Subject: Stir-fry robot for restaurant kitchens

Hello,

We make commercial kitchen equipment and sell it through dealers in Australia. Their customers can't find enough wok cooks. We want a floor-standing robot that stir-fries in a wok: the cook adds the solid ingredients, and the machine heats, doses liquids, stirs and empties the dish by itself. We plan 300 a year.

It cooks 2 kg at a time, up to 60 dishes a day, with the wok at up to 300 °C. It should hold and dose at least eight liquids such as oil, stock and soy sauce. When a dish is done, the wok must be emptied within 12 seconds. A cook rinses it in place with a hand gun, and the stirring tools must come off without a spanner.

Kitchens are tight. Everything, gun included, must fit a floor space of 850 mm wide by 1,100 mm deep, and stay below an extraction canopy at 1,850 mm, also while it moves. At most 220 kg, please: two people roll it in and level it on a sloping floor.

On site there is 415 V three-phase power, of which you may draw 8.7 kW, cold water at 6 bar on G1/2, and a 28 mm waste pipe behind the machine. There is no gas. Staff hose everything down, so we need IP25. The stop button must end heat, motion and dosing together, and nothing may drop if the power fails.

Staff are rough. Allow for 150 N on any stirring tool, 300 N pressing down on the rear edge, and 100 N hanging on the gun's holder. Our dealers do the repairs, and must be able to change a drive without taking the wok out.

We can pay 14,000 Australian dollars a machine ex works, without large tooling bills at the start.

Regards,
Product manager

**Design reasoning**

**What has to be carried and moved**

1. **Loads.** I allow 26 kg for the wok with its heater and casing, 2 kg for food, and 17 kg for the arm with its stirrer. These masses are estimates.
   - Tilting: with the mass centre taken 100 mm off the axis, 28 × 9.81 × 0.10 = 27 N m.
   - Lifting the arm: with all its mass at the stirrer's spindle, 223 mm from the pivot, 17 × 9.81 × 0.223 = 37 N m.

**Getting the tools out of a wok that must tip**

2. **A still wok with a moving stirrer.** A turning drum would need no arm, but a temperature probe couldn't rest on its moving wall. So the wok stands still while it cooks, and tilts 120° to empty.

3. **A swinging arm, not a vertical lift.** The tilting wok sweeps 252 mm round its axis, up to z 1,302. The scraper's tip works at z 912. A straight lift of 390 mm would take the head from 1,570 to 1,960 mm, through the canopy. The arm swings up 85° instead, and its highest corner passes at 1,244 + 425 = 1,669 mm.

4. **A sunken basin.** The tilting rim comes down to z 798, which is 44 below the worktop at 842. The basin's floor at 720 leaves 78 mm under the rim for a dish.

5. **A tower on one side, a slim post on the other.** Across the worktop stand the post (28), the round casing (454) and the tower (240), with gaps of 3: 728 mm. The tower's bearings could hold the wok alone, at 275 × (249 + 72) / 72 = 1.2 kN on the nearer one. But any sag would move the wok against the scraper, so the post takes about half the weight. Its self-aligning bearing lets a 20 mm journal slide, with 2.5 mm of room as the casing warms.

**Two pivots for the price of one design**

6. **The same drive twice.** The cost aim rules out two special drives. Each pivot has a bought NEMA 34 stepper with brake and a size 50 worm gearbox, 60:1. At 300 rpm, 2 N m × 60 × 0.5 gives 60 N m and 30°/s, against the 27 and 37 N m needed; the gearbox is rated at 72, which a hard push on the tools exceeds (see the check below). Worm and brake are meant to hold both axes without power.

7. **Hollow shafts.** Each 304 shaft has a 20 mm bore for its leads and runs in two 6007 bearings, 72 apart. The arm puts 167 × (249 + 72) / 72 = 0.74 kN on the nearer one, which bears about 10 kN at rest. The gearbox slides off the shaft through the tower's side opening, so wok and arm stay in place.

**Stirring and scraping a 300 °C bowl**

8. **Two tools on one spindle.** A brushless gearmotor turns the head at up to 30 rpm with 30 N m. Food should ask about 3 N m, and the driver trips at 15. Without a brake the head would run out after a stop, so the motor has a spring brake of 0.3 N m that closes without power. With 0.05 s to close and a rotor of 0.5 kg cm², both assumed, the head stands after 0.05 + 0.00005 × 314 / 0.3 = 0.10 s. The brake shares a 49 mm cap with the Hall sensors, and makes the arm's cover 311 high. A scraper wipes the lower 80 mm of the bowl. Opposite it a paddle, 30 mm off centre, is turned by a 17-tooth gear that rolls round a fixed one of 31. With 150 N at the paddle's lower edge, its lower bearing takes 150 × 269 / 71 = 0.57 kN, of about 2.2 at rest, so its two bearings stand 71 apart, one in the hub and one in a quill below it.

9. **A steel scraping lip.** PTFE (260 °C) and PEEK (250 °C) can't touch this wok. The lip is 2 mm 304, pressed on by a leaf spring, and is changed with a screwdriver. The blade behind it never touches the bowl. Blade and paddle each come off by one ball lock pin.

**Heat without gas**

10. **Induction.** It heats the wok's own wall instead of a separate element. The wok is 3 mm 430, which is magnetic; 304 is not. The 8 kW coil is bought potted, and tilts with the wok. Its two leads and those of probe, fan and earth fill 39% of the 18 mm liner in the shaft.

**Liquids below, electrics dry**

11. **Nine pumps and a water valve.** Nine 2-litre cans stand behind the doors. Peristaltic pumps push 600 ml/min through 3 mm nozzles: 10,000 / 7.07 = 1.4 m/s, enough for a jet into the wok. A sheet partition keeps the electrics apart, and a tray under the pump motors drains back to the wet side.

12. **Stopping.** The stop button and the wok's thermal cut-out act on a safety relay. It drops two contactors, which cut heat, drives, pumps and the dosed water.

**Making 300 a year**

- Cabinet, worktop and tower: laser-cut and folded 304, 1.2 to 2 mm, with inside bends of one thickness. Only the door liners are 430, for the magnetic catch. The basin is folded with welded ends, as a pressed one would need the tooling that the buyer wants to avoid.
- Frame: 30 × 30 × 2 tube, sawn and welded, with tapped bushes where the drives and the post are bolted down.
- Drive plate: laser-cut with its bores undersize, welded to its base, then milled in one set-up so that both axes agree.
- Wok and lower cone: spun. Shafts, hubs and housings: turned.
- Cut edges within reach of hands: brushed on large blanks, tumbled on small pieces.
- Bought: motors, gearboxes, coil, generator, pumps, cans, rinse gun, castors and switchgear.

**Assembly and service**

1. Weld the frame, partition, shelf and fixed panels; fit the castors.
2. Fit the water parts, pumps and electrics, then the cans, doors and rinse gun.
3. Weld worktop, basin and tower together with the milled drive frame inside; set them on the cabinet and join the drain.
4. Bolt down the drive frame; fit housings and gearboxes from the open side.
5. Slide the wok's shaft through its drive, then set the post to the stub with a picked shim.
6. Slide in the arm's shaft; fit stirrer head and tools.
7. Pull in the leads, close the covers, and test earth, leaks and interlocks.

**Check against the brief**

| Target | Verdict |
|---|---|
| 2 kg a dish | Drives met (tilt 27 and arm 37 of 60 N m); cooking to be tested |
| 60 dishes a day | To be tested; the lip is the wear part |
| Wok up to 300 °C | To be tested: the rim's gasket bears 230 °C and the blade's bushes 250; whichever gets hotter needs another material |
| Eight liquids | Met: nine |
| Emptied in 12 s | To be tested: at rated speeds 2.0 to park + 2.8 arm + 4.0 tilt = 8.8 s, which leaves 3.2 s for starts, stops and the food to slide out |
| Tools off without a spanner | Met: two pins |
| Rinsed in place | Gun reaches: 0.97 m of free hose, 0.63 m from its last clip to the middle of the wok's rim; cleaning to be tested |
| 850 × 1,100 mm | Met as drawn: 765 × 994 over gun and rear ledge, with the doors shut; the larger tower has 85 left in width |
| Below 1,850 mm | Met: 1,669 in mid-swing |
| 220 kg, rolled and levelled | Estimated 201 kg, to be weighed; the larger gearboxes and tower must stay within the 19 left; two castors alone would take 101 kg each, of 150. The feet screw out 24 mm over 726, or 1 in 30 front to rear; the buyer must tell us the floor's slope |
| 415 V, 8.7 kW | 8.0 heat + 0.5 for 24 V leaves 0.2 for losses, but the cabinet's fans are sized for 0.5: missed at 9.0 if the generator's 8 kW is its output, which must then be set lower; to be measured |
| Water and waste | Met: G1/2, 28 mm pipe |
| IP25 | To be tested |
| Stop button | Met in the circuit for heat, motion and dosing; the stirrer's brake stops it in about 0.1 s, to be measured |
| No drop without power | Not shown yet: without the worm's friction, the brake must hold 37 / 60 = 0.62 N m, and its torque is still to be specified above that |
| 150 N on the tools | Paddle's bearings worked out. At the top of the scraper's edge, up to 460 mm from the arm's pivot, a push square to that line puts 37 + 150 × 0.46 = 106 N m on the arm's gearbox, rated at 72: missed. Both pivots need a larger gearbox, rated above that, so that they still share one design, and the tower must grow for it; this and the scraper's joint are to be tested |
| 300 N on the rear edge | 300 N × 125 mm over 35 mm pulls 1.07 kN on three M4 screws; to be tested |
| 100 N on the gun's holder | Screw worked out at 1.02 kN, where an M5 in A2-70 yields at 6.4; the panel's flex to be tested |
| Drive changed with the wok in place | Met; wok or arm is propped, and the leads in its shaft are disconnected first; for the arm's drive the rack comes off too |
| 14,000 dollars | Not costed; to be priced before release |

**Trade-offs I accept, and a fire hazard and a switch I don't**

- Thick sauces don't suit 3 mm nozzles, and go in by tub.
- Steel on steel wears wok and lip, so oil must be dosed before the arm comes down.
- The stirrer must park within a limited angle before the arm lifts, so the wok depends on that interlock.
- The parking switch looks at a screw's end across 1 mm, with little range to spare. This stays open: it needs a longer-range switch or a wider target.
- A wok heated dry passes 300 °C before the cut-out acts. How far is still to be tested. This one I don't accept, as oil can catch fire in such a wok: a quicker cut-out must keep it below that point at the full 8 kW, and may force a slower preheat. The model below doesn't yet have this, the larger gearboxes or the mended parking switch, and mustn't be released without all three.

design.py (build123d, millimetres) builds the pieces and their assembly, and ends with product, the parts list, where each made piece names the folder of its shop programs. Its other words: bodies: what moves as one, the first standing still; joins: how the copies of a body hold; joints: a tree, each at 0 in the pose drawn; stops: copies that meet at the end of a range; loops: pins that close a linkage; couples: gears, screws, belts and cables; followers: pushed along until they touch; springs: their two ends; cables: drawn only; order: each copy with the way it comes from, and how far; show: about six seconds of the product at work; along: threaded on before the wire is fixed; bends: pressed aside as the other moves; carries: the load of its use; yearly: how many are made in a year; spec: the ratings, loads, sizes and flows of such a product; drives: what moves each axis; tools: tool points with their payload; unit: two parts of one bought reducer or screw. Part 1 of 5:

FILE: design.py
"""Automatic stir-fry robot: induction wok on a tilt axis, swing arm and planetary stirrer, on a sauce cabinet."""

from functools import cache
from math import acos, cos, degrees, hypot, pi, radians, sin, sqrt, tan

from build123d import *


X, Y, Z = Vector(1, 0, 0), Vector(0, 1, 0), Vector(0, 0, 1)
CUT = Mode.SUBTRACT
PITCH = {3: 0.5, 4: 0.7, 5: 0.8, 6: 1.0, 8: 1.25}  # ISO metric coarse
CLEAR = {3: 3.4, 4: 4.5, 5: 5.5, 6: 6.6, 8: 9.0}  # ISO 273 medium
PRESS = 0.01  # interference of a bearing's seat: m5 on a shaft, N7 in a bore
CLINCH_HOLE, RIVET_NUT_HOLE, RIVET_NUT_HEAD = {3: 4.2, 4: 5.4, 5: 6.4}, 6, 7
STANDOFF_HOLE = 7.1  # clinch stand-off M4
CENTRE_D = 2.5  # a centre hole
G12, G38, G14 = (20.955, 1.814), (16.662, 1.337), (13.157, 1.337)  # ISO 228 G1/2, G3/8 and G1/4: diameter, pitch


def polar(r, angle):
    return r * cos(radians(angle)), r * sin(radians(angle))


def bolt_circle(pcd, count=4, first=45):
    return [polar(pcd / 2, first + k * 360 / count) for k in range(count)]


def corners(dx, dy):
    return [(sx * dx, sy * dy) for sx in (-1, 1) for sy in (-1, 1)]


# ---- Cabinet
HALF_W, HALF_D = 360, 400
SKIN, SHEET, CORNER_GAP = 1.2, 1.5, 0.5
EDGE_BREAK = 0.2  # on the cut edges of panels that hands meet; they are too large to tumble, and their blanks are brushed
CASTOR_H, PAD_T = 101, 8
BASE_Z, TOP_Z, SKIRT_Z = CASTOR_H + PAD_T, 842, 790
SKIN_TOP = TOP_Z - 4
TOP_X, TOP_FRONT = 364, -435
LEDGE_Y, LEDGE_T, LEDGE_EDGE, LEDGE_FOOT, LEDGE_SCREW_Z = 525, 2, 20, 765, 800
OPENING = (-329, 191)  # between the stiles
SILL_Z, APRON_Z = 130, 690

# ---- Frame of square tube
TUBE, TUBE_WALL, TUBE_R, RAIL_BUSH_D = 30, 2, 3, 14
FRAME_X = (-(HALF_W - SKIN - TUBE / 2), OPENING[1] + TUBE / 2, HALF_W - SKIN - TUBE / 2)
FRAME_FRONT, FRAME_REAR = -374, HALF_D - SKIN
FRAME_Y = (FRAME_FRONT + TUBE / 2, FRAME_REAR - TUBE / 2)
FRAME_TOP, DECK_Z = TOP_Z - SHEET, BASE_Z + TUBE
RAIL_L, POST_L = FRAME_REAR - FRAME_FRONT, FRAME_TOP - TUBE - DECK_Z
LONG_L, SHORT_L = FRAME_X[1] - FRAME_X[0] - TUBE, FRAME_X[2] - FRAME_X[1] - TUBE
LOW_RAIL_Z, DOOR_RAIL_Z, TOP_RAIL_Z = BASE_Z + TUBE / 2, APRON_Z + 10, FRAME_TOP - TUBE / 2
SERVICE_SCREW_Y, SERVICE_SCREW_Z = (-115, 140), (180, 460, 740)
SERVICE_X, SERVICE_TOP = (HALF_W - SKIN, HALF_W - SKIN + SHEET), TOP_RAIL_Z - 3
VENT_D = 5
FLOOR_Z = DECK_Z + SKIN
PARTITION_T, PARTITION_X = 2, OPENING[1]
WET_X = PARTITION_X - PARTITION_T
SHELF_Z, SHELF_Y = 470, (-344, 360)
AIR_SLOT, AIR_PITCH = (90, 8), 16
AIR_SLOT_Y = [-200 + AIR_PITCH * k for k in range(22)]
FILTER, FILTER_Y = (100, 380, 10), (AIR_SLOT_Y[0] + AIR_SLOT_Y[-1]) / 2
FILTER_TRAY, FILTER_LIP = (FILTER[0] + 5, FILTER[1] + 5, FILTER[2] + SKIN), 32

# ---- Castors
CASTOR_X, CASTOR_Y = 297, 323
CASTOR_HOLES = corners(43, 38)
WHEEL_D, WHEEL_W, WHEEL_TRAIL, FOOT_LEAD = 76, 50, 31, 40
PAD_X, PAD_Y = 55, (-51, 75)

# ---- Doors
DOOR_GAP, HINGE_GAP, DOOR_T, DOOR_H = 3, 4.5, 20, 553.5  # the door's corner passes its stile by 1.4
DOOR_W = (OPENING[1] - OPENING[0] - DOOR_GAP - 2 * HINGE_GAP) / 2
DOOR_Z = SILL_Z + DOOR_GAP
DOOR_X = (OPENING[0] + HINGE_GAP + DOOR_W / 2, OPENING[1] - HINGE_GAP - DOOR_W / 2)
PULL_Z, PULL_SLOPE, PULL_LIP = 490, 15, 24
PIVOT_DX, PIVOT_DY, BUSH_D = DOOR_W / 2 - 11.5, 9, 7  # concealed pivots
PIVOTS = [(DOOR_X[0] - PIVOT_DX, -HALF_D + PIVOT_DY), (DOOR_X[1] + PIVOT_DX, -HALF_D + PIVOT_DY)]
BUSH_HOLES = [(-PIVOT_DX, PIVOT_DY), (PIVOT_DX, PIVOT_DY)]
CATCH_X, CATCH_HOLES = sum(DOOR_X) / 2, [(-25, 48), (25, 48)]
DOOR_OPEN = 115
STAY_EYE, STAY_PIN = Vector(55, 24), Vector(80, 30)  # on the door and on the floor, from the left door's pivot
STAY_W, STAY_T, STAY_SHOULDER, LUG_T = 15, 2, (7, 2.5), 8

# ---- Main axes
WOK_X, TILT_Y, TILT_Z = -106, -18, 1050
ARM_Y, ARM_Z = 205, 1244
HEAD_X, HEAD_Z = WOK_X, 1259  # the stirrer turns about the wok's middle
TILT_RANGE, ARM_RANGE = 120, 85
REACH, PIVOT_DZ = ARM_Y - TILT_Y, ARM_Z - HEAD_Z

# ---- Basin and water
BASIN_X, BASIN_Y, BASIN_Z = (-322, 112), (-392, 170), 720
TANK_W, TANK_L, TANK_H = 190, 136, 60  # a sump in the basin's floor
TANK_Z = BASIN_Z - SHEET - TANK_H
DRAIN_XY, DRAIN_L, DRAIN_GAP, DRAIN_SLEEVE_L = (-215, -270), 28, 3, 44
BASKET_W, BASKET_L, BASKET_H, BASKET_PITCH, HANDLE_D = TANK_W - 6, TANK_L - 6, 44, 14, 6
PIPE_D, PIPE_WALL, PIPE_Z, PIPE_END = 28, 1.5, 512, 455
SLEEVE_D, SLEEVE_CLIP_W = PIPE_D + 7, 9
PIPE_TOP, PIPE_BEND, PIPE_FALL = TANK_Z - DRAIN_L - DRAIN_GAP, 2 * PIPE_D, 1.5  # it falls 1.5 degrees to the rear
INLET_X, INLET_Z = -295, 204
HOSE_D, HOSE_Z, HOSE_LOW, HOSE_DROP_X = 14, 744, 275, 206
VALVE_Y, VALVE_L = -434, 56
GUN_X, GUN_Z = 308, 660
GUN_EYE, EYE_D, PEG_D, PEG_PLATE_T = (-8, -13, 121), 16, 10, 3
PEG_X, PEG_Z = GUN_X + GUN_EYE[0], GUN_Z + GUN_EYE[2] + (EYE_D - PEG_D) / 2
CLIP_X, CLIP_DZ = (-127, 127, 157), 21.5
CLIP_SCREWS = [(x, HOSE_Z + s * CLIP_DZ) for x in CLIP_X for s in (-1, 1)]

# ---- Tower
TOWER_X, TOWER_TOP, TOWER_FRONT, LEAN = 124, 1310, -424, 18
COVER_X, COVER_FOAM, COVER_GAP = TOP_X - SHEET, 3, 2  # the cover's gasket is squeezed from 3 to 2
TOWER_IN, TOWER_RIGHT = TOWER_X + SHEET, COVER_X - COVER_GAP
BROW_Y = TOWER_FRONT + (TOWER_TOP - TOP_Z) * tan(radians(LEAN))
FACE = Plane((0, TOWER_FRONT, TOP_Z), X, (0, -cos(radians(LEAN)), sin(radians(LEAN))))
COVER_FRAME_T, COVER_LAND, COVER_BAND, COVER_NOTCH = 2, 24, 1274, ((96, 290), 1305)  # the cover's frame; the arm's gearbox comes out through its notch
COVER_EDGE, COVER_TOP_ROW = 13, 1283  # the top row is reached under the rack's skirt
COVER_SCREWS = [*[tuple(FACE.from_local_coords((0, u, -COVER_EDGE)))[1:] for u in (18, 165, 312, 460)], *[(HALF_D - COVER_EDGE, z) for z in (TOP_Z + COVER_EDGE, 1000, 1140, COVER_TOP_ROW)],
                *[(y, TOP_Z + COVER_EDGE) for y in (-275, -143, -10, 122, 255)], *[(y, COVER_TOP_ROW) for y in (-146, -30, 85, 301)]]
SCREEN_AT, BEZEL, GLASS, SCREEN_BODY = (245, 271), (174, 268), (138, 224), (138, 236)
SCREEN_STUDS = corners(80, 105)
LAMP_AT, SELECTOR_AT, AERIAL_AT, STOP_AT = (167, 447), (319, 447), (194, 74), (294, 74)
CONTROLS, CONTROL_HOLE = (LAMP_AT, SELECTOR_AT, AERIAL_AT, STOP_AT), 22.5  # IEC 60947-5-1 panel hole
NOZZLE_AT, NOZZLE_PITCH, NOZZLE_D, NOZZLE_PLATE, NOZZLE_PLATE_T = (-187, 1239), 26, 8, (128, 92), 2
NOZZLES = [(c * NOZZLE_PITCH, r * NOZZLE_PITCH) for c in (-1.5, -0.5, 0.5, 1.5) for r in (1, 0, -1) if r > -1 or abs(c) < 1]
NOZZLE_SCREWS, NOZZLE_TAIL = corners(55, 36), 24
NOZZLE_MOVES, NOZZLE_AIM = [NOZZLE_TAIL + 22, (30, 16), 26], 50  # turned from straight down toward the wok
NOZZLE_WALL = 2.5  # bore 3, for oil, stock and thin sauces: 600 ml/min leave at 1.4 m/s, and cross the rim's level within 175 of the wok's middle
CHECK_L, CHECK_SOCKET = 40, 16  # a check valve on each tail starts and ends the jet sharply, and stops drips
HOOK_D, HOOK_AT, HOOK_MOVES = 5, (-262, 1278), [84, (140, 18), 12]
WINDOW_AT, WINDOW, WINDOW_T, WINDOW_STUDS = (-10, 1262), (96, 64), 3, [(-34, 0), (2, 0)]
PEEP_D, PANE = 13, (25, 2)  # the pane lies behind a hole too small for a ladle or a test hammer to reach it
SENSOR_SCREWS = [(-78, -28), (-78, 28)]
SENSOR_DY, SENSOR_DIP = 28, 40  # it looks down at the far side of the heated ring, and is read between the tools' passes
BRACKET_T, BRACKET_FOLD, BRACKET_TOP, TONGUE_W, TONGUE_L, SENSOR_DROP = 3, 24, 42, 28, 36, 22
JACK_AT, GUIDE_AT, GUIDE_SCREWS = (-267, 1035), (-277, 1061), [(0, -5.5), (0, 5.5)]
STUB_D, STUB_L, STUB_AT = 63.5, 35, (240, 1038)
RACK_X, RACK_Y, RACK_SKIRTS, RACK_CORNER, SPACER_L = (121, 372), (-245, 356), (21, 31), 8, 9
RACK_Z = TOWER_TOP + SPACER_L
RACK_SCREWS = [(x, y) for x in (145, 333) for y in (RACK_Y[0] + 16, RACK_Y[1] - 12)]
TUB_X, TUB_Y = 228, [-149 + 138 * k for k in range(4)]
TUB_TOP, TUB_FOOT, TUB_H = (178, 120), (130, 104), 83

# ---- Pivot drives: z runs from the tower's wall into the tower, x along the worm
PLATE_T, SPOT_FACE, BASE_T = 10, 2, 6
PLATE_Z = SHEET + SPACER_L
PLATE_X, SEAT_Z = TOWER_X + PLATE_Z, PLATE_Z + PLATE_T - SPOT_FACE  # housings and pillars stand on faces that are milled after welding
PLATE_Y, GUSSET_Y = (-85, 312), (-78, 300)
BASE_BOLTS = [(x, y) for x in FRAME_X[1:] for y in (-130, 274)]
BASE_HOLE, NOSE_PLAY, BLOCK_PLAY = 12, 2.5, 2  # the drives' frame is set to the post, and has this play in the welded tower
BASE_WASHER = (8.4, 21, 4)  # DIN 7349: thick enough to bridge the wide holes
CABLE_WAY, HOSE_WAY = ((227, 325), (21, 110)), ((146, 186), (-338, -90))
BIG = (35, 62, 14)  # ISO 15 bearing 6007
BIG_Z = (12, 84)
NOSE_D, HOUSING_D, GEAR_PCD = 70, 104, 85  # size 50 worm gearbox: spigot 70, four M8 on 85
HOUSING_HOLES, HOUSING_END, HOUSING_WAY = bolt_circle(90, 4, 0), 81, 43
FOAM_D, FOAM_T = 88, 13  # squeezed to 9 between the wall and the plate
HUB_Z = (BIG_Z[1] + BIG[2], BIG_Z[1] + BIG[2] + 92)
CASE_Z = (HUB_Z[0] + 3.5, HUB_Z[1] - 3.5)
GEAR_HUB_D, PILLAR_L, PILLAR_STUD, PILLAR_THREAD, PILLAR_SEAT = 45, 75, 14, 20, 18
PILLARS = [(x, y) for x in (-36, 36) for y in (-93, 69)]  # beside the gearbox, where a key reaches them from the cover's side
GEAR_FLANGE, GEAR_FLANGE_Z = ((-48, 48), (-105, 81), 12), (SEAT_Z + PILLAR_L, CASE_Z[0])
WORM_Y, WORM_Z, MOTOR_X, MOTOR_L, WORM_RATIO = -50, sum(HUB_Z) / 2, 80, 140, 60
MOTOR_HOLES = corners(34.8, 34.8)  # NEMA 34
COLLAR_D, SEAL_D, SHAFT_D, SHAFT_BORE, LINER_WALL = 55, 40, 30, 20, 1
COLLAR_Z, SHAFT_END, SHAFT_MOUTH = -23, 205, (42, 14)
KEY_L, KEY_W, KEY_H, KEY_DEPTH = 80, 8, 5, 3.1  # DIN 6885-3, the low form for hollow shafts
KEY_Z = HUB_Z[1] - 0.5 - KEY_L / 2
CAM_T, CAM_BASE, CAM_R, LOBE_W, SWITCH_PLATE_T = 8, 24, 32, 14, 3
SWITCH_R, SWITCH_H, SWITCH_HOLES = 34, 7.5, (12, 22)
LOBE_LEAD, OVERRUN = 13, 1  # the lobe's edge, 12.6 ahead of its middle, trips a switch 0.4 past the end of travel; the stop stands 1 past it
ENDS = [(0, 0, -1), (0, TILT_RANGE, 1), (1, 0, 1), (1, -ARM_RANGE, -1)]  # drive, the shaft's angle, and the way that it comes
SWITCH_ANGLES = [end + way * LOBE_LEAD for _, end, way in ENDS]
END_STOP_L = 23
SWITCH_PLATE_SCREWS = bolt_circle(GEAR_PCD, 2)

# ---- Post
POST_T, POST_W, POST_STEM, POST_FOOT, SHIM_T = 28, 104, 32, 14, 3
POST_Z = TOP_Z + SHIM_T
POST_TOP, POST_SHOULDER, POST_WAIST, POST_NECK = 80, 62, -60, -98
POST_CORNER, POST_EDGE = 0.5, 0.3  # radius at the corners of its outline; break on its outer face
POST_BOLT_Y, POST_BOLT_X, POST_HOLE = (-36, 36), FRAME_X[0] + TOP_X, 10.5  # wide holes: the post is set to the wok's axis
LID_SCREWS, LID_SINK = [(0, -45), (0, 45)], (14, 8)  # their counterbore: across, deep
NIPPLE_DZ, NIPPLE_RECESS = 17, (22, 16, 2.5)
LID, LID_R, LID_T, LID_PLAY = (62, 116), 12, 5, 0.3
POST_BEARING, POST_BEARING_Z, GREASE_ROOM, POST_SEAL = (20, 47, 14), 8.5, (41, 2), (20, 28, 4)  # ISO 15 bearing 1204

# ---- Wok: origin on the tilt axis
SHROUD_R, BAND_T, RIM_Z, BAND_Z = 227, 2, 110, -102
POT_R, POT_T, BOWL_Z, POT_FLAT, POT_LIP_R = 200, 3, 60, 30, 6
RING_IN, RING_T, GASKET_T, GASKET_GAP = 208, 6, 2, 1.6
RIM_SPONGE, RIM_GAP = 3, 2  # the rim's gasket is squeezed from 3 to 2
BAND_TOP = RIM_Z - POT_T - RIM_GAP  # the wok's flange and its gasket end flush with the band, so that the rim is smooth
RING_Z, TIE_L, TIE_HEAD, TIE_THREAD = (-75, BAND_TOP - RING_T), 195, 8, 22
RING_HOLES = bolt_circle(432, 6, 30)
BAR_W, BAR_T, BAR_X, WOK_EARTH = 76, 12, 209.5, (26, -42)
CONE_Z, CONE_FOOT, CONE_ANGLE = -200, 103, 39
CONE_INLETS, AIR_D, SPLASH_D = bolt_circle(66, 20, 0) + bolt_circle(47, 15, 9), 7, 190  # too small for a fingertip, and behind the splash plate
CONE_DRAINS = bolt_circle(180, 8, 22.5)  # outside the fan's frame, and behind the splash plate
CONE_GAP, CONE_RIM = 3.2, 221.5  # a nut's height: the air leaves over the cone's flange and down behind the shroud's skirt
CONE_TOP = RING_Z[0] - CONE_GAP - SHEET
COIL_POSTS, BOSS_Z = bolt_circle(140), -152
COIL_POST_L = BOSS_Z - CONE_Z - SHEET
SPLASH_SCREWS = bolt_circle(170, 4, 0)
COIL_FAN_HOLES = corners(35.75, 35.75)  # 80 mm fan

# ---- Arm: origin on the spindle, under the chassis
ARM_W, ARM_H, ARM_FRONT, ARM_REAR, ARM_EDGE_R = 100, 311, -49, 269, 12
ARM_SIDE = [(ARM_FRONT, 0), (ARM_REAR, 0), (ARM_REAR, 86), (64, ARM_H), (ARM_FRONT, ARM_H)]
ARM_BEND_R, CHASSIS_T, SADDLE_T = 30, 12, 8
ARM_SCREW_Y = (6, 163)
SADDLE_Y, SADDLE_HOLES, ARM_WAY = (REACH - 48, REACH + 45), corners(32, 36.5), (52, 22)
ARM_TUBE_WALL, ARM_TUBE_X = 4, (HEAD_X - ARM_W / 2 - 1, TOWER_X + COLLAR_Z)
ARM_TUBE_L, NOTCH_L, NOTCH_Z = ARM_TUBE_X[1] - ARM_TUBE_X[0], ARM_W + 1.5, -SADDLE_T - PIVOT_DZ
LEVER_X, LEVER_T, LEVER_R, LEVER_L, LEVER_W = 83, 20, 35, 66, 24
BUFFER_X, BUFFER_Y, BUFFER_CAP = LEVER_X + LEVER_T / 2, 258, 12
BUFFER_TOP = ARM_Z + (BUFFER_Y - BUFFER_CAP / 2 - ARM_Y) / tan(radians(ARM_RANGE))
BLOCK_Z, BLOCK, BLOCK_HOLES, BLOCK_SEAT = 1168, (46, 70, 23), (-22, 22), 32

# ---- Stirrer head
HUB_D, HUB_TOP, HUB_BOTTOM, SEAM_Z = 95, -47.5, -76, -47
END_WASHER, SPRING_WASHER = (5.5, 22, 4), (5.3, 10, 0.5)  # GB/T 892 and DIN 137; the end washer spans the hub's bore and closes its keyway
HUB_SCREW_Z = HUB_BOTTOM - END_WASHER[2] - SPRING_WASHER[2]
SPANNER_ANGLES, SPANNER_Z, SPANNER_D, SPANNER_DEPTH = (30, 150, 270), -15, 4.2, 5
SMALL, TINY = (20, 42, 12), (15, 28, 7)  # ISO 15 bearings 6004 and 6902
QUILL_D, QUILL_BORE, QUILL_END, QUILL_TIGHT = 35, 25, -138, 0.04
SMALL_Z, TINY_Z = (-19, 17), (QUILL_END + 12.5, HUB_TOP - TINY[2])
PILOT_D, PILOT_TOP, MOUNT_PCD, MOUNT_TOP, MOUNT_T = 61, 34, 80, 87, 8
GEARMOTOR_PCD, GEARMOTOR_PILOT, GEARMOTOR_SHAFT = 52, 40, 14  # size 60 planetary gearbox
COUPLING_Z, INDEX_Z, INDEX_R = (31, 75), 45, 20  # the switch passes 1 from the coupling's screw
PARK = 30  # from -5 to 60 degrees the tools swing clear of the rim and, when raised, of the tilting wok
FLAG_WAY = Y.rotate(Axis.Z, -PARK)  # the coupling's screw, which the switch behind the spindle sees when parked
MODULE, SUN_TEETH, PLANET_TEETH, BACKLASH, GEAR_Z = 1.25, 31, 17, 0.1, (-41, -31)
ORBIT, SUN_PCD, SUN_PILOT = MODULE * (SUN_TEETH + PLANET_TEETH) / 2, 29, 23
HUB_BORE, HUB_KEY_Z, STUB_KEY_Z = 15, -61.5, 42
STEM_D, STEM_SOCKET, PADDLE_STEM, PIN_D, PADDLE_PIN_Z = 20, 36, (QUILL_END - 1, -285), 6, -157
PADDLE_Z, PADDLE_R, PADDLE_T = (-320, -260), 45, 4  # it passes over the blade's tip, 26 above the floor

# ---- Scraper: t runs down the slanted rod from the hub, n square to it and upward
ROD_D, ROD_L, ROD_ROOT, SLANT = 16, 104, (HUB_D / 2, -62), 38
FLAT_T, FLAT_N, ROD_SCREW_T = 52, 3, (64, 92)
RING_DOWEL, DOWEL_SEAT = (6.2, 8, 8), 3  # they take the lap's shear: bore, across, long; and their depth in the rod
CARRIER_T, CARRIER_W, FORK_W, HINGE_T, HINGE_N, HINGE_D = 12, 20, 40, 165, 5, 6
BOSS_D, BOSS_L, BLADE_BUSH, FORK_PLAY, FORK_DEPTH = 16, 24, (8, 8, 1), 0.4, 15  # bush: across, long, flange
BLADE_T, BLADE_R, BLADE_START, BLADE_END, NECK_W, NOSE_N = 6, 193, (24, 27), 55, 36, 14  # the blade stays 7 off the wok, and ends 55 degrees up the bowl
LIP_T, LIP_GAP, LIP_IN, LIP_TIP, LIP_LAND = 2, 0.05, 175, (-6, 10), 1  # the lip starts past the floor's middle
LIP_END_R, LIP_SHOULDER = 2, 2.5  # the edge's ends are round, so that they don't score the wok; the screws' shoulders leave the lip free
LIP_SCREWS = [polar(185, a - 90) for a in (11, 30, 49)]
LIP_HOLES = (9, 7.1, 9)  # the lip rocks on its middle screw, and so beds on the bowl and grows freely
SCRAPE = (-5, 1.5)  # the blade lifts 13 over a lump, and drops 4 off the wok
LEAF_T, LEAF_W, LEAF_LEVER, LEAF_SLOPES, LEAF_TIP = 0.8, 24, 21, (45, 12, 45), 12  # it rises, falls onto the blade's nose, and rises to a lead-in
LEAF_FREE = 15  # 4.8 N/mm: 31 to 43 N and 790 MPa at most, for 6 to 16 N on the wok

# ---- Pumps and electrics on the partition: (y, z)
PUMP_X, PUMP_PORT, PUMP_HOLES, PUMP_MOTOR = 172, 22.5, (-27, 27), (32, 58)
LINE_Y = [-325 + 25 * k for k in range(len(NOZZLES))]  # nine sauces, and the water
PUMPS = [(y, 680 if k % 2 else 620) for k, y in enumerate(LINE_Y[:-1])]
PUMP_BASE = WET_X - GASKET_GAP
DRIP_TRAY, WEEP = ((PARTITION_X, 256), (-342, -100), (577, 590)), (40, 4)  # under the pumps' motors; it drains back to the wet side
CAN, CAN_X, CAN_Y, CAN_PITCH = (84, 165, 155), 113, -232, 88  # side by side behind the doors: each shows its level, and comes out by itself
CANS = [(k, z) for count, z in ((5, FLOOR_Z), (4, SHELF_Z)) for k in range(count)]
GENERATOR_AT, GENERATOR = (-160, 295), (320, 260, 120)
SUPPLY_AT, SUPPLY = (235, 530), (215, 115, 50)
STEP_DRIVERS_AT, STEP_DRIVER = [(20, 700), (150, 700)], (96, 76, 40)
BLDC_DRIVER_AT, BLDC_DRIVER = (280, 700), (96, 60, 30)
EAR = 7
DIN_AT, DIN_L, DIN_HOLES = (222, 320), 286, (-135, 135)  # EN 60715 rail 35 x 7.5
CONTROL_BREAKER_Y, BREAKER_Y, CONTACTOR_Y, RELAY_Y, EARTH_Y = 337, 290, (222, 172), 132, 110
BOARD_AT, BOARD, BOARD_T, BOARD_LIFT = (-190, 510), (230, 110), 1.6, 8
BOARD_HOLES = [(x, y) for x in (-110, 0, 110) for y in (-34, 34)]
PLUG_PITCH, PLUG_V = 15, 46
PLUG_ROWS = {PLUG_V: [*[f"pump {k + 1}" for k in range(len(PUMPS))], "cabinet fan 1", "cabinet fan 2", "lamp", "coil fan", "valve"],
             -PLUG_V: ["generator", "on switch", "screen", "food probe", "infrared", "pot probe", *[f"limit {k}" for k in range(1, 5)], "index", "drives", "relay", "supply"]}
PLUGS = {name: ((k - (len(row) - 1) / 2) * PLUG_PITCH, v) for v, row in PLUG_ROWS.items() for k, name in enumerate(row)} | {"dosing": (30, 19)}
GROMMET_AT, EARTH_STUD, PANEL_EARTH, COVER_EARTH = (50, 420), (70, 230), (20, 195), (330, 1010)
PLATE_EARTHS = [(y, 880) for y in (70, 45, 20)]
FAN_X, FAN_Z, FAN_T, FAN_HOLES, GLAND_AT = 275, (500, 690), 25, corners(41.25, 41.25), (275, 190)  # 92 mm fans
HOOD_W, HOOD_D, HOOD_Z = 106, 50, (-70, 56)  # one over each fan: 110 m3/h in all carry 500 W off at 12 K over the room
FILTER_SCREWS = [(FAN_X, FILTER_Y + s * (FILTER_TRAY[1] / 2 + FILTER_LIP - 10)) for s in (-1, 1)]


# ---- Features


def across(axis, at):
    """The sketch plane square to an axis: (y, z) for X, (x, z) for Y, (x, y) for Z."""
    return {"X": Plane.YZ.offset(at), "Y": Plane.XZ.offset(-at), "Z": Plane.XY.offset(at)}[axis]


def outline(points):
    """A polygon; a third number rounds that corner."""
    with BuildSketch() as shape:
        Polygon(*[p[:2] for p in points], align=None)
        for u, v, radius in [p for p in points if len(p) > 2 and p[2]]:
            fillet(shape.vertices().sort_by_distance((u, v, 0))[0], radius)
    return shape.sketch


def window(u, v, radius=0):
    return outline([(u[0], v[0], radius), (u[1], v[0], radius), (u[1], v[1], radius), (u[0], v[1], radius)])


def centred(size, radius=0, at=(0, 0)):
    return window((at[0] - size[0] / 2, at[0] + size[0] / 2), (at[1] - size[1] / 2, at[1] + size[1] / 2), radius)


def discs(d, places=((0, 0),)):
    with BuildSketch() as shape:
        with Locations(*places):
            Circle(d / 2)
    return shape.sketch


def slots(length, width, places=((0, 0),), angle=0):
    with BuildSketch() as shape:
        with Locations(*places):
            SlotOverall(length, width, rotation=angle)
    return shape.sketch


def hexagon(flats):
    return outline([polar(flats / sqrt(3), 60 * k) for k in range(6)])


def sector(radii, angles):
    """Part of a ring; its angles count from straight down."""
    inner, outer = ([polar(r, a - 90) for a in (angles[0], sum(angles) / 2, angles[1])] for r in radii)
    with BuildSketch() as shape:
        with BuildLine():
            ThreePointArc(*inner)
            ThreePointArc(*outer)
            Line(inner[0], outer[0])
            Line(inner[2], outer[2])
        make_face()
    return shape.sketch


def folded(line, t, radius=None):
    """The section of a folded sheet. Its metal lies to the left of the line; the inside radius is one thickness."""
    radius, points = radius or t, [Vector(p) for p in line]
    lefts = [Z.cross(b - a).normalized() for a, b in zip(points, points[1:])]
    near, far = [], []
    for p, m, n in zip(points, [lefts[0], *lefts], [*lefts, lefts[-1]]):
        q, turn = p + (m + n) * (t / (1 + m.dot(n))), m.cross(n).Z
        radii = (0, 0) if abs(turn) < 1e-9 else (radius + t, radius) if turn > 0 else (radius, radius + t)
        near.append((p.X, p.Y, radii[0]))
        far.append((q.X, q.Y, radii[1]))
    return outline(near + far[::-1])


def prism(axis, span, sketch, mode=Mode.ADD):
    """Extrudes a sketch along an axis, from span[0] to span[1]."""
    extrude(across(axis, min(span)) * sketch, max(span) - min(span), dir={"X": X, "Y": Y, "Z": Z}[axis], mode=mode)


def block(x, y, z, mode=Mode.ADD):
    prism("Z", z, window(x, y), mode)


def holes(axis, span, d, places=((0, 0),)):
    prism(axis, span, discs(d, places), CUT)


def tapped(axis, span, size, places=((0, 0),)):
    """Blind threads from span[0] to span[1]; the drill goes three pitches further."""
    holes(axis, span, size, places)
    holes(axis, (span[1], span[1] + 3 * PITCH[size] * (1 if span[1] > span[0] else -1)), size - PITCH[size], places)


def countersunk(axis, face, way, d, places, angle=90):
    """Cones of diameter d, from a face inward."""
    plane = across(axis, face)
    with Locations(*[Plane(plane.from_local_coords(p), z_dir=way) for p in places]):
        Cone(d / 2, 0, d / 2 / tan(radians(angle / 2)), align=(Align.CENTER, Align.CENTER, Align.MIN), mode=CUT)


def spun(sketch, mode=Mode.ADD, angle=360):
    revolve(Plane.XZ * sketch, Axis.Z, angle, mode=mode)


def contour(start, *steps, edge=0.5, bore=False):
    """A turned contour (r, z) from z = start through steps (diameter, z of its end), with its outer corners chamfered."""
    out, points, z = -1 if bore else 1, [], start
    for k, (d, end) in enumerate(steps):
        before = out * (d - steps[k - 1][0]) / 2 if k else 1e3
        after = out * (d - steps[k + 1][0]) / 2 if k + 1 < len(steps) else 1e3
        points += [(d / 2 - out * edge, z), (d / 2, z + edge)] if 0 < edge < before else [(d / 2, z)]
        points += [(d / 2, end - edge), (d / 2 - out * edge, end)] if 0 < edge < after else [(d / 2, end)]
        z = end
    return points


def turned(points, mode=Mode.ADD):
    spun(outline([(0, points[0][1]), *points, (0, points[-1][1])]), mode)


def turned_tool(points):
    with BuildPart() as tool:
        spun(outline(points))
    return tool.part


def stepped(start, *steps, mode=Mode.ADD):
    turned(contour(start, *steps, edge=0), mode)


def ring(inner, outer, span, mode=Mode.ADD):
    spun(window((inner / 2, outer / 2), span), mode)


def pan(x, y, z, t):
    """A tray of outer sizes x, y, folded from one sheet; z runs from its floor to its rim. Its corners stay open."""
    turn = 1 if z[1] > z[0] else -1
    prism("Y", (y[0] + 2 * t, y[1] - 2 * t), folded([(x[0], z[1]), (x[0], z[0]), (x[1], z[0]), (x[1], z[1])][::turn], t))
    prism("X", (x[0] + 2 * t, x[1] - 2 * t), folded([(y[0], z[1]), (y[0], z[0]), (y[1], z[0]), (y[1], z[1])][::turn], t))
    for wall in ((y[0], y[0] + t), (y[1] - t, y[1])):
        block(x, wall, (z[0] + 2 * t * turn, z[1]))
    for wall in ((x[0], x[0] + t), (x[1] - t, x[1])):
        block(wall, (y[0] + t + CORNER_GAP, y[1] - t - CORNER_GAP), (z[0] + 2 * t * turn, z[1]))


def break_edges(t, shortest=30):
    """Chamfers the cut edges of a sheet t thick. Round holes stay square, for screws and clinch nuts. On short cuts, as in a tray's corners, the break isn't drawn"""
    sides = [face for face in faces() if 2 * face.area > t * sum(edge.length for edge in face.edges())]
    side_edges = {edge for face in sides for edge in face.edges() if not edge.is_closed}
    cuts = [face for face in faces() if face not in sides and face.area > shortest * t]
    chamfer([edge for face in cuts for edge in face.edges() if edge in side_edges], EDGE_BREAK)


def trough(x, y, z):
    """Floor, front and rear of a vessel, folded from one sheet: x and y are its inside, z runs from under its floor to its rim."""
    prism("X", x, folded([(y[0] - SHEET, z[1]), (y[0] - SHEET, z[0]), (y[1] + SHEET, z[0]), (y[1] + SHEET, z[1])], SHEET))


def trough_side(y, z):
    """Closes an end of a trough, with a weld all round; drawn flat."""
    prism("Z", (0, SHEET), outline([(y[0] - SHEET, z[1]), (y[0] - SHEET, z[0], 2 * SHEET), (y[1] + SHEET, z[0], 2 * SHEET), (y[1] + SHEET, z[1])]))


def bent_path(moves):
    """The centre line of a bent rod: it starts along +x and bends toward -z. A move is a length or (angle, radius)."""
    way = lambda angle: Vector(cos(radians(angle)), 0, sin(radians(angle)))
    end, heading = Vector(0, 0, 0), 0
    with BuildLine() as path:
        for move in moves:
            start = end
            if isinstance(move, tuple):
                centre = start + way(heading - 90) * move[1]
                middle, end = (centre + way(heading + 90 - a) * move[1] for a in (move[0] / 2, move[0]))
                ThreePointArc(start, middle, end)
                heading -= move[0]
            else:
                end = start + way(heading) * move
                Line(start, end)
    return path.wire()


def gear_outline(teeth):
    """Involute spur teeth, 20 degrees, with a tooth on +x."""
    pitch, alpha = MODULE * teeth / 2, radians(20)
    base, tip, root = pitch * cos(alpha), pitch + MODULE, pitch - 1.25 * MODULE
    involute = lambda a: tan(a) - a
    half = lambda r: degrees((pi * MODULE / 2 - BACKLASH) / (2 * pitch) + involute(alpha) - involute(acos(min(base / r, 1))))
    with BuildSketch() as shape:
        with BuildLine():
            for a in [360 * k / teeth for k in range(teeth)]:
                for side in (-1, 1):
                    ThreePointArc(*[polar(r, a + side * half(r)) for r in (base, pitch, tip)])
                    Line(polar(root, a + side * half(base)), polar(base, a + side * half(base)))
                ThreePointArc(polar(tip, a - half(tip)), polar(tip, a), polar(tip, a + half(tip)))
                ThreePointArc(polar(root, a + half(base)), polar(root, a + 180 / teeth), polar(root, a + 360 / teeth - half(base)))
        make_face()
    return shape.sketch


def shifted(at, places):
    return [(at[0] + u, at[1] + v) for u, v in places]


def ears(size):
    """The screw holes in the two mounting ears of a boxed unit."""
    return corners(size[0] / 2 + EAR, size[1] / 2 - 12) if size[1] > 100 else [(s * (size[0] / 2 + EAR), 0) for s in (-1, 1)]


UNIT_SCREWS = [*shifted(GENERATOR_AT, ears(GENERATOR)), *shifted(SUPPLY_AT, ears(SUPPLY)), *shifted(BLDC_DRIVER_AT, ears(BLDC_DRIVER)),
               *[p for at in STEP_DRIVERS_AT for p in shifted(at, ears(STEP_DRIVER))]]
DIN_SCREWS = [(DIN_AT[0] + u, DIN_AT[1]) for u in DIN_HOLES]
PUMP_SCREWS = [(y, z + dz) for y, z in PUMPS for dz in PUMP_HOLES]
CATCH_SCREWS = shifted((CATCH_X, -HALF_D + DOOR_T), CATCH_HOLES)
SERVICE_SCREWS = [(y, z) for y in FRAME_Y for z in SERVICE_SCREW_Z] + [(y, LOW_RAIL_Z) for y in SERVICE_SCREW_Y]
LEDGE_SCREWS = [(x, LEDGE_SCREW_Z) for x in FRAME_X]
FAN_SCREWS = [p for z in FAN_Z for p in shifted((FAN_X, z), FAN_HOLES)]
POST_BOLTS = [(FRAME_X[0], TILT_Y + dy) for dy in POST_BOLT_Y]
RAIL_HOLES = sorted({y - FRAME_FRONT for _, y in BASE_BOLTS + POST_BOLTS})


# ---- Frame


def square_tube(length):
    prism("Z", (0, length), centred((TUBE, TUBE), TUBE_R))
    prism("Z", (0, length), centred((TUBE - 2 * TUBE_WALL,) * 2, TUBE_R - TUBE_WALL), CUT)


def make_bottom_rail():
    with BuildPart() as rail:
        square_tube(RAIL_L)
        places = [(0, y - FRAME_FRONT) for y in SERVICE_SCREW_Y]  # where no rivet nut is set, the holes lie under the floor and vent the welds
        holes("X", (0, TUBE), RIVET_NUT_HOLE, places)
        countersunk("X", TUBE / 2, -X, RIVET_NUT_HEAD, places)
    return rail.part


def make_top_rail():
    with BuildPart() as rail:
        square_tube(RAIL_L)
        holes("X", (-TUBE, TUBE), RAIL_BUSH_D + 0.2, [(0, z) for z in RAIL_HOLES])
    return rail.part


RAIL_BUSH_OUT = contour(0, (RAIL_BUSH_D, TUBE))


def make_rail_bush():
    with BuildPart() as bush:
        turned(RAIL_BUSH_OUT)
        holes("Z", (0, TUBE), 8)
    return bush.part


def make_long_rail():
    with BuildPart() as rail:
        square_tube(LONG_L)
        holes("X", (0, TUBE), VENT_D, [(0, LONG_L / 2)])
    return rail.part


def make_short_rail():
    with BuildPart() as rail:
        square_tube(SHORT_L)
        holes("X", (0, TUBE), VENT_D, [(0, SHORT_L / 2)])
    return rail.part


def make_upright():
    with BuildPart() as upright:
        square_tube(POST_L)
        for axis, way, levels in (("X", -X, SERVICE_SCREW_Z), ("Y", -Y, [LEDGE_SCREW_Z])):  # where no rivet nut is set, the hole vents the welds
            holes(axis, (0, TUBE), RIVET_NUT_HOLE, [(0, z - DECK_Z) for z in levels])
            countersunk(axis, TUBE / 2, way, RIVET_NUT_HEAD, [(0, z - DECK_Z) for z in levels])
    return upright.part


SOCKET_D, SOCKET_HOLE = 18, 18.2


def make_water_upright():
    with BuildPart() as upright:
        square_tube(POST_L)
        holes("Y", (-TUBE, TUBE), SOCKET_HOLE, [(0, HOSE_Z - DECK_Z)])
    return upright.part


def make_castor_pad():
    with BuildPart() as pad:
        prism("Z", (0, PAD_T), window((-PAD_X, PAD_X), PAD_Y, 4))
        holes("Z", (0, PAD_T), 6, CASTOR_HOLES)
        prism("Z", (0, PAD_T), slots(30, 13, [(-CASTOR_X - PIVOTS[0][0], PAD_Y[1])], 90), CUT)  # lets the key reach the door pivot
    return pad.part


# ---- Cabinet panels: origin on the floor, under the middle of the cabinet


def make_left_panel(brushed=True):
    with BuildPart() as panel:
        prism("Z", (BASE_Z, SKIN_TOP), folded([(-HALF_W, HALF_D), (-HALF_W, -HALF_D), (OPENING[0], -HALF_D), (OPENING[0], FRAME_FRONT)], SKIN))
        holes("Y", (-HALF_D, -HALF_D + SKIN), SOCKET_HOLE, [(FRAME_X[0], HOSE_Z)])
        if brushed:
            break_edges(SKIN)
    return panel.part


def make_front_panel(brushed=True):
    with BuildPart() as panel:
        prism("Z", (BASE_Z, SKIN_TOP), folded([(OPENING[1], FRAME_FRONT), (OPENING[1], -HALF_D), (HALF_W, -HALF_D), (HALF_W, FRAME_FRONT + 5)], SKIN))
        holes("Y", (-HALF_D, -HALF_D + SKIN), CLEAR[5], [(PEG_X, PEG_Z)])
        if brushed:
            break_edges(SKIN)
    return panel.part


def make_rear_panel(brushed=True):
    wall = (FRAME_REAR, HALF_D)
    with BuildPart() as panel:
        block((-HALF_W + SKIN, HALF_W - SKIN), wall, (BASE_Z, SKIN_TOP))
        holes("Y", wall, CLEAR[4], LEDGE_SCREWS)
        holes("Y", wall, 21.5, [(INLET_X, INLET_Z)])
        holes("Y", wall, PIPE_D + 6, [(DRAIN_XY[0], PIPE_Z)])
        holes("Y", wall, 25.5, [GLAND_AT])
        holes("Y", wall, CLINCH_HOLE[4], FAN_SCREWS)
        prism("Y", wall, slots(72, 7, [(FAN_X, z + 10 * k - 35) for z in FAN_Z for k in range(8)]), CUT)
        if brushed:
            break_edges(SKIN)
    return panel.part


def make_fan_hood():
    """Keeps water jets off a fan's slots; open below. Its z counts from the fan's middle"""
    x, y = (FAN_X - HOOD_W / 2, FAN_X + HOOD_W / 2), HALF_D + HOOD_D
    with BuildPart() as hood:
        prism("Z", (HOOD_Z[0], HOOD_Z[1] - 2 * SKIN), folded([(x[1], HALF_D), (x[1], y), (x[0], y), (x[0], HALF_D)], SKIN))
        prism("X", (x[0] + 2 * SKIN, x[1] - 2 * SKIN), folded([(y, HOOD_Z[0]), (y, HOOD_Z[1]), (HALF_D, HOOD_Z[1])], SKIN))
    return hood.part


def make_service_panel(brushed=True):
    """Lies on the frame along all four edges; its top is tucked behind the worktop's skirt"""
    with BuildPart() as panel:
        prism("X", SERVICE_X, window((FRAME_FRONT + 5.5, HALF_D), (BASE_Z, SERVICE_TOP), 2))
        holes("X", SERVICE_X, CLEAR[4], SERVICE_SCREWS)
        holes("X", SERVICE_X, 4, [PANEL_EARTH])
        if brushed:
            break_edges(SHEET)
    return panel.part


def make_floor():
    span = (DECK_Z, FLOOR_Z)
    with BuildPart() as floor:
        block((-HALF_W + SKIN, HALF_W - SKIN), (FRAME_FRONT, FRAME_REAR), span)
        for x in FRAME_X:
            for y in FRAME_Y:
                prism("Z", span, centred((TUBE + 1, TUBE + 1), at=(x, y)), CUT)
        holes("Z", span, CLINCH_HOLE[4], CATCH_SCREWS)
        holes("Z", span, CLINCH_HOLE[5], FILTER_SCREWS)
        prism("Z", span, slots(*AIR_SLOT, [(FAN_X, y) for y in AIR_SLOT_Y]), CUT)  # air inlet
    return floor.part

def make_filter_tray(brushed=True):
    """Holds the air filter under the floor. Its slots lie between the floor's, which keeps water jets out. Origin under the floor"""
    x, y, low, bend = FILTER_TRAY[0] / 2, FILTER_TRAY[1] / 2, -FILTER_TRAY[2], 2 * SKIN
    with BuildPart() as tray:
        prism("X", (-x + bend, x - bend), folded([(-y - FILTER_LIP, -SKIN), (-y, -SKIN), (-y, low), (y, low), (y, -SKIN), (y + FILTER_LIP, -SKIN)], SKIN))
        prism("Y", (-y + bend, y - bend), folded([(-x, -0.2), (-x, low), (x, low), (x, -0.2)], SKIN))
        places = [(0, v - FILTER_Y - AIR_PITCH / 2) for v in (*AIR_SLOT_Y, AIR_SLOT_Y[-1] + AIR_PITCH)]
        prism("Z", (low, 0), slots(*AIR_SLOT, places), CUT)
        holes("Z", (-SKIN, 0), CLEAR[5] + 0.5, shifted((-FAN_X, -FILTER_Y), FILTER_SCREWS))
        if brushed:
            break_edges(SKIN, shortest=50)
    return tray.part


def make_drip_tray():
    """Keeps what a split pump tube lets through off the electrics; welded shut at its corners and to the partition"""
    (wall, edge), (front, rear), (low, high) = DRIP_TRAY
    with BuildPart() as tray:
        prism("X", (wall, edge - 2 * SKIN), folded([(front, high), (front, low), (rear, low), (rear, high)], SKIN))
        prism("Y", (front + 2 * SKIN, rear - 2 * SKIN), folded([(wall, low), (edge, low), (edge, high)], SKIN))
    return tray.part


PUMP_GASKET = [(0, -40, 7), (25, 0, 21), (0, 40, 7), (-25, 0, 21)]
PUMP_GASKET_HOLES = [(PUMP_MOTOR[0] - 0.5, (0, 0)), *[(4, (0, v)) for v in PUMP_HOLES]]


def make_pump_gasket():
    """Seals the pump's head on the partition, and hugs its motor and its screws"""
    with BuildPart() as gasket:
        prism("Z", (0, GASKET_T), outline(PUMP_GASKET))
        for d, place in PUMP_GASKET_HOLES:
            holes("Z", (0, GASKET_T), d, [place])
    return gasket.part


def make_partition():
    wall = (WET_X, PARTITION_X)
    with BuildPart() as partition:
        block(wall, (FRAME_FRONT, FRAME_REAR), (FLOOR_Z, TOP_RAIL_Z))
        for rail in ((FRAME_Y[0], DOOR_RAIL_Z), (FRAME_Y[1], TOP_RAIL_Z)):
            prism("X", wall, centred((TUBE + 1, TUBE + 1), at=rail), CUT)
        holes("X", wall, PUMP_MOTOR[0] + 1, PUMPS)
        prism("X", wall, slots(*WEEP, [(y, DRIP_TRAY[2][0] + SKIN + WEEP[1] / 2) for y in LINE_Y[1:-1:3]]), CUT)
        holes("X", wall, CLINCH_HOLE[4], PUMP_SCREWS + UNIT_SCREWS + DIN_SCREWS)
        holes("X", wall, CLINCH_HOLE[3], shifted(BOARD_AT, BOARD_HOLES))
        holes("X", wall, 16, [GROMMET_AT])
        holes("X", wall, CLEAR[5], [EARTH_STUD])
    return partition.part


def make_shelf(brushed=True):
    with BuildPart() as shelf:
        pan((-HALF_W + SKIN, WET_X), SHELF_Y, (SHELF_Z, SHELF_Z - 20), SKIN)
        prism("Z", (SHELF_Z - SKIN, SHELF_Z), window((PUMP_X - 10, PUMP_X + 10), (LINE_Y[0] - 9, LINE_Y[4] + 9), 5), CUT)
        if brushed:
            break_edges(SKIN)
    return shelf.part


def make_sill(brushed=True):
    with BuildPart() as sill:
        prism("X", OPENING, folded([(FRAME_FRONT, SILL_Z), (-HALF_D, SILL_Z), (-HALF_D, BASE_Z)], SKIN))
        holes("Z", (SILL_Z - SKIN, SILL_Z), CLINCH_HOLE[5], PIVOTS)
        if brushed:
            break_edges(SKIN)
    return sill.part


def make_apron(brushed=True):
    with BuildPart() as apron:
        prism("X", OPENING, folded([(-HALF_D, SKIN_TOP), (-HALF_D, APRON_Z), (FRAME_FRONT, APRON_Z)], SKIN))
        holes("Z", (APRON_Z, APRON_Z + SKIN), CLINCH_HOLE[5], PIVOTS)
        holes("Y", (-HALF_D, -HALF_D + SKIN), CLINCH_HOLE[4], CLIP_SCREWS)
        if brushed:
            break_edges(SKIN)
    return apron.part


def make_door_skin(brushed=True):
    back = DOOR_T - SKIN
    with BuildPart() as door:
        prism("X", (-DOOR_W / 2, DOOR_W / 2), folded([(back, DOOR_H - SKIN), (back, PULL_Z + PULL_SLOPE), (0, PULL_Z), (0, 0), (DOOR_T, 0)], SKIN))
        holes("Z", (0, SKIN), BUSH_D, BUSH_HOLES)
        if brushed:
            break_edges(SKIN)
    return door.part


def make_door_pull(brushed=True):
    top = DOOR_H - SKIN
    with BuildPart() as pull:
        prism("X", (-DOOR_W / 2, DOOR_W / 2), folded([(SKIN, DOOR_H - PULL_LIP), (SKIN, top), (DOOR_T, top)], SKIN))
        holes("Z", (top, DOOR_H), BUSH_D, BUSH_HOLES)
        if brushed:
            break_edges(SKIN)
    return pull.part


def make_door_liner(brushed=True):
    with BuildPart() as liner:
        prism("Z", (2 * SKIN, PULL_Z - 1), folded([(DOOR_W / 2, SKIN), (DOOR_W / 2, DOOR_T), (-DOOR_W / 2, DOOR_T), (-DOOR_W / 2, SKIN)], SKIN))
        if brushed:
            break_edges(SKIN)
    return liner.part


STAY_SHUT, STAY_OPEN = ((STAY_PIN - STAY_EYE.rotate(Axis.Z, -angle)).length for angle in (0, DOOR_OPEN))


def make_door_stay():
    """Turns on the door; the end of its slot meets the screw on the floor, and stops the door short of its stile"""
    wide = STAY_SHOULDER[0] + 0.3
    near, far = STAY_SHUT - 2 - wide / 2, STAY_OPEN + STAY_SHOULDER[0] / 2
    with BuildPart() as stay:
        prism("Z", (0, STAY_T), slots(STAY_OPEN + STAY_W, STAY_W, [(STAY_OPEN / 2, 0)]))
        holes("Z", (0, STAY_T), wide)
        prism("Z", (0, STAY_T), slots(far - near, wide, [((near + far) / 2, 0)]), CUT)
    return stay.part


def make_stay_lug():
    back = DOOR_T - PIVOT_DY - STAY_EYE.Y
    with BuildPart() as lug:
        prism("Z", (0, LUG_T), outline([(-9, back), (9, back), (9, 9, 5), (-9, 9, 5)]))
        holes("Z", (0, LUG_T), 5)
    return lug.part


def make_worktop(brushed=True):
    bend, top = 2 * SHEET, (FRAME_TOP, TOP_Z)
    with BuildPart() as worktop:
        prism("Y", (TOP_FRONT + bend, HALF_D - bend), folded([(TOP_X, SKIRT_Z), (TOP_X, TOP_Z), (-TOP_X, TOP_Z), (-TOP_X, SKIRT_Z)], SHEET))
        prism("X", (-TOP_X + bend, TOP_X - bend), folded([(0, TOP_Z), (TOP_FRONT, TOP_Z), (TOP_FRONT, SKIRT_Z)], SHEET))
        prism("X", (-TOP_X + bend, TOWER_X - 4), folded([(0, FRAME_TOP), (HALF_D, FRAME_TOP), (HALF_D, TOP_Z + 12)], SHEET))  # upstand
        block((TOWER_X - 2, TOP_X - bend), (0, HALF_D), top)
        block((-TOP_X, TOP_X), (TOP_FRONT, TOP_FRONT + SHEET), (SKIRT_Z, TOP_Z - bend))
        for wall in ((-TOP_X, -TOP_X + SHEET), (TOP_X - SHEET, TOP_X)):
            block(wall, (TOP_FRONT + SHEET + CORNER_GAP, HALF_D), (SKIRT_Z, TOP_Z - bend))
        prism("Z", top, window(BASIN_X, BASIN_Y, 1), CUT)
        for way in (CABLE_WAY, HOSE_WAY):
            prism("Z", top, window(*way, 8), CUT)
        holes("Z", top, CLEAR[8], BASE_BOLTS + POST_BOLTS)
        if brushed:
            break_edges(SHEET)
    return worktop.part


BASIN_SPAN = (BASIN_Z - SHEET, FRAME_TOP)


def make_basin():
    with BuildPart() as basin:
        trough(BASIN_X, BASIN_Y, BASIN_SPAN)
        prism("Z", (BASIN_Z - SHEET, BASIN_Z), centred((TANK_W, TANK_L), 1, DRAIN_XY), CUT)
    return basin.part


def make_basin_side():
    with BuildPart() as side:
        trough_side(BASIN_Y, BASIN_SPAN)
    return side.part


def make_ledge(brushed=True):
    half, low, relief = HALF_W, TOP_Z - LEDGE_EDGE, 2 * LEDGE_T + CORNER_GAP
    with BuildPart() as ledge:
        prism("X", (-half + relief, half - relief), folded([(LEDGE_Y, low), (LEDGE_Y, TOP_Z), (HALF_D, TOP_Z), (HALF_D, LEDGE_FOOT)], LEDGE_T))
        prism("Y", (HALF_D + relief, LEDGE_Y - relief), folded([(half, low), (half, TOP_Z), (-half, TOP_Z), (-half, low)], LEDGE_T))
        holes("Y", (HALF_D, HALF_D + LEDGE_T), CLEAR[4], LEDGE_SCREWS)
        if brushed:
            break_edges(LEDGE_T, shortest=0)
    return ledge.part


# ---- Water


DRAIN_BORE = PIPE_D - 2 * PIPE_WALL
DRAIN_OUT = contour(-DRAIN_L, (PIPE_D, -2), (PIPE_D + 10, 0), edge=0.3)
DRAIN_IN = contour(-DRAIN_L, (DRAIN_BORE, 0), edge=0.3, bore=True)


def make_drain():
    with BuildPart() as drain:
        turned(DRAIN_OUT)
        turned(DRAIN_IN, CUT)
    return drain.part


def make_residue_tank():
    """Welded under the basin, and drains through its floor: if the drain clogs, the water stands in the basin"""
    with BuildPart() as tank:
        trough((-TANK_W / 2, TANK_W / 2), (-TANK_L / 2, TANK_L / 2), (0, TANK_H))
        holes("Z", (0, SHEET), DRAIN_BORE)
    return tank.part


def make_tank_side():
    with BuildPart() as side:
        trough_side((-TANK_L / 2, TANK_L / 2), (0, TANK_H))
    return side.part


def make_basket():
    """Hangs in the basin's floor, and lifts out upward"""
    x, y, bend, flange = BASKET_W / 2, BASKET_L / 2, 2 * SKIN, 11
    with BuildPart() as basket:
        prism("Y", (-y + bend, y - bend), folded([(-x - flange, 0), (-x, 0), (-x, -BASKET_H), (x, -BASKET_H), (x, 0), (x + flange, 0)], SKIN))
        prism("X", (-x + bend, x - bend), folded([(-y, -3), (-y, -BASKET_H), (y, -BASKET_H), (y, -3)], SKIN))
        prism("Z", (-BASKET_H, 0), slots(64, 3, [(s * 38, BASKET_PITCH * k) for s in (-1, 1) for k in range(-4, 5)]), CUT)
    return basket.part


HANDLE_L = BASKET_W - 2 * SKIN


def make_basket_handle():
    with BuildPart() as handle:
        prism("Z", (0, HANDLE_L), discs(HANDLE_D))
    return handle.part


PIPE_KNEE = PIPE_Z + (HALF_D - DRAIN_XY[1]) * tan(radians(PIPE_FALL))
PIPE_TANGENT = PIPE_BEND * tan(radians(45 - PIPE_FALL / 2))
PIPE_MOVES = [round(PIPE_TOP - PIPE_KNEE - PIPE_TANGENT, 1), (90 - PIPE_FALL, PIPE_BEND), round(PIPE_END - DRAIN_XY[1] - PIPE_TANGENT)]


def make_drain_pipe():
    with BuildPart() as pipe:
        with BuildSketch(Plane.YZ):
            Circle(PIPE_D / 2)
            Circle(DRAIN_BORE / 2, mode=CUT)
        sweep(path=bent_path(PIPE_MOVES))
    return pipe.part


INLET_OUT = contour(-14.5, (G12[0], 0), (28, 3), (G12[0], 26.5), edge=1.2)  # G1/2 at both ends
INLET_IN = contour(-14.5, (13, 26.5), bore=True)
INLET_RELIEFS = [(18.2, (-3, 0)), (18.2, (3, 6))]


def make_water_inlet():
    with BuildPart() as inlet:
        turned(INLET_OUT)
        turned(INLET_IN, CUT)
        for d, span in INLET_RELIEFS:
            ring(d, 30, span, CUT)
    return inlet.part


SOCKET_L, SOCKET_THREAD = FRAME_FRONT + TUBE + HALF_D + 24, 12
SOCKET_RELIEF = (14.5, (SOCKET_L - 13, SOCKET_L - 10))
SOCKET_OUT = contour(0, (SOCKET_D, SOCKET_RELIEF[1][0]), (G38[0], SOCKET_L), edge=0.8)
SOCKET_IN = contour(0, (G14[0], SOCKET_THREAD), (11.8, SOCKET_THREAD + 5), (8, SOCKET_L), edge=0, bore=True)


def make_water_socket():
    """Takes the gun's water through the upright: G1/4 in front, G3/8 for the hose's union nut behind"""
    with BuildPart() as socket:
        turned(SOCKET_OUT)
        turned(SOCKET_IN, CUT)
        ring(SOCKET_RELIEF[0], SOCKET_D + 2, SOCKET_RELIEF[1], CUT)
    return socket.part


PEG_L = -(VALVE_Y + GUN_EYE[1]) - HALF_D + 8
PEG_OUT, PEG_THREAD = contour(0, (PEG_D, PEG_L), (EYE_D - 2, PEG_L + 3), edge=0.4), 11


def make_gun_peg():
    with BuildPart() as peg:
        turned(PEG_OUT)
        tapped("Z", (0, PEG_THREAD), 5)
    return peg.part


def make_peg_plate():
    with BuildPart() as plate:
        prism("Z", (0, PEG_PLATE_T), centred((60, 60), 4))
        holes("Z", (0, PEG_PLATE_T), CLEAR[5])
    return plate.part


# ---- Tower

TOWER_SIDE = [(TOWER_FRONT, TOP_Z), (HALF_D, TOP_Z), (HALF_D, TOWER_TOP), (BROW_Y, TOWER_TOP)]
PIVOT_AXES = [(TILT_Y, TILT_Z), (ARM_Y, ARM_Z)]
BLOCK_SCREWS = [(BUFFER_Y + dy, BLOCK_Z) for dy in BLOCK_HOLES]
PEEP = (SENSOR_DY, BRACKET_FOLD - SENSOR_DROP / cos(radians(SENSOR_DIP)) - (SHEET + WINDOW_T / 2) * tan(radians(SENSOR_DIP)))  # where the sensor's ray crosses the panel


def tower_front(z, inset):
    """A point of the side, so far behind the leaning face."""
    return TOWER_FRONT + (z - TOP_Z) * tan(radians(LEAN)) + inset / cos(radians(LEAN)), z


def tower_side(inset=0):
    top, rear, radius = TOWER_TOP - inset, HALF_D - inset, 2 * SHEET - inset
    return outline([tower_front(TOP_Z, inset), (rear, TOP_Z), (rear, top, radius), (*tower_front(top, inset), radius)])


def cover_opening():
    ((front, rear), top), low, back = COVER_NOTCH, TOP_Z + COVER_LAND, HALF_D - COVER_LAND
    return outline([(*tower_front(low, COVER_LAND), 6), (back, low, 6), (back, COVER_BAND, 6), (rear, COVER_BAND, 3), (rear, top, 6), (front, top, 6), (front, COVER_BAND, 3), (*tower_front(COVER_BAND, COVER_LAND), 6)])


def make_tower_wall(brushed=True):
    wall = (TOWER_X, TOWER_IN)
    with BuildPart() as side:
        prism("X", wall, tower_side())
        holes("X", wall, NOSE_D + 2 * NOSE_PLAY, PIVOT_AXES)
        holes("X", wall, NOZZLE_D + 6, shifted(NOZZLE_AT, NOZZLES))
        holes("X", wall, CLINCH_HOLE[4], shifted(NOZZLE_AT, NOZZLE_SCREWS))
        holes("X", wall, 6 + 2 * BLOCK_PLAY, BLOCK_SCREWS)
        holes("X", wall, CLEAR[3], shifted(WINDOW_AT, SENSOR_SCREWS) + shifted(GUIDE_AT, GUIDE_SCREWS))
        holes("X", wall, 8.2, [JACK_AT])
        holes("X", wall, PANE[0] + 3, shifted(WINDOW_AT, [PEEP]))
        holes("X", wall, CLEAR[4], shifted(WINDOW_AT, WINDOW_STUDS))
        if brushed:
            break_edges(SHEET)
    return side.part
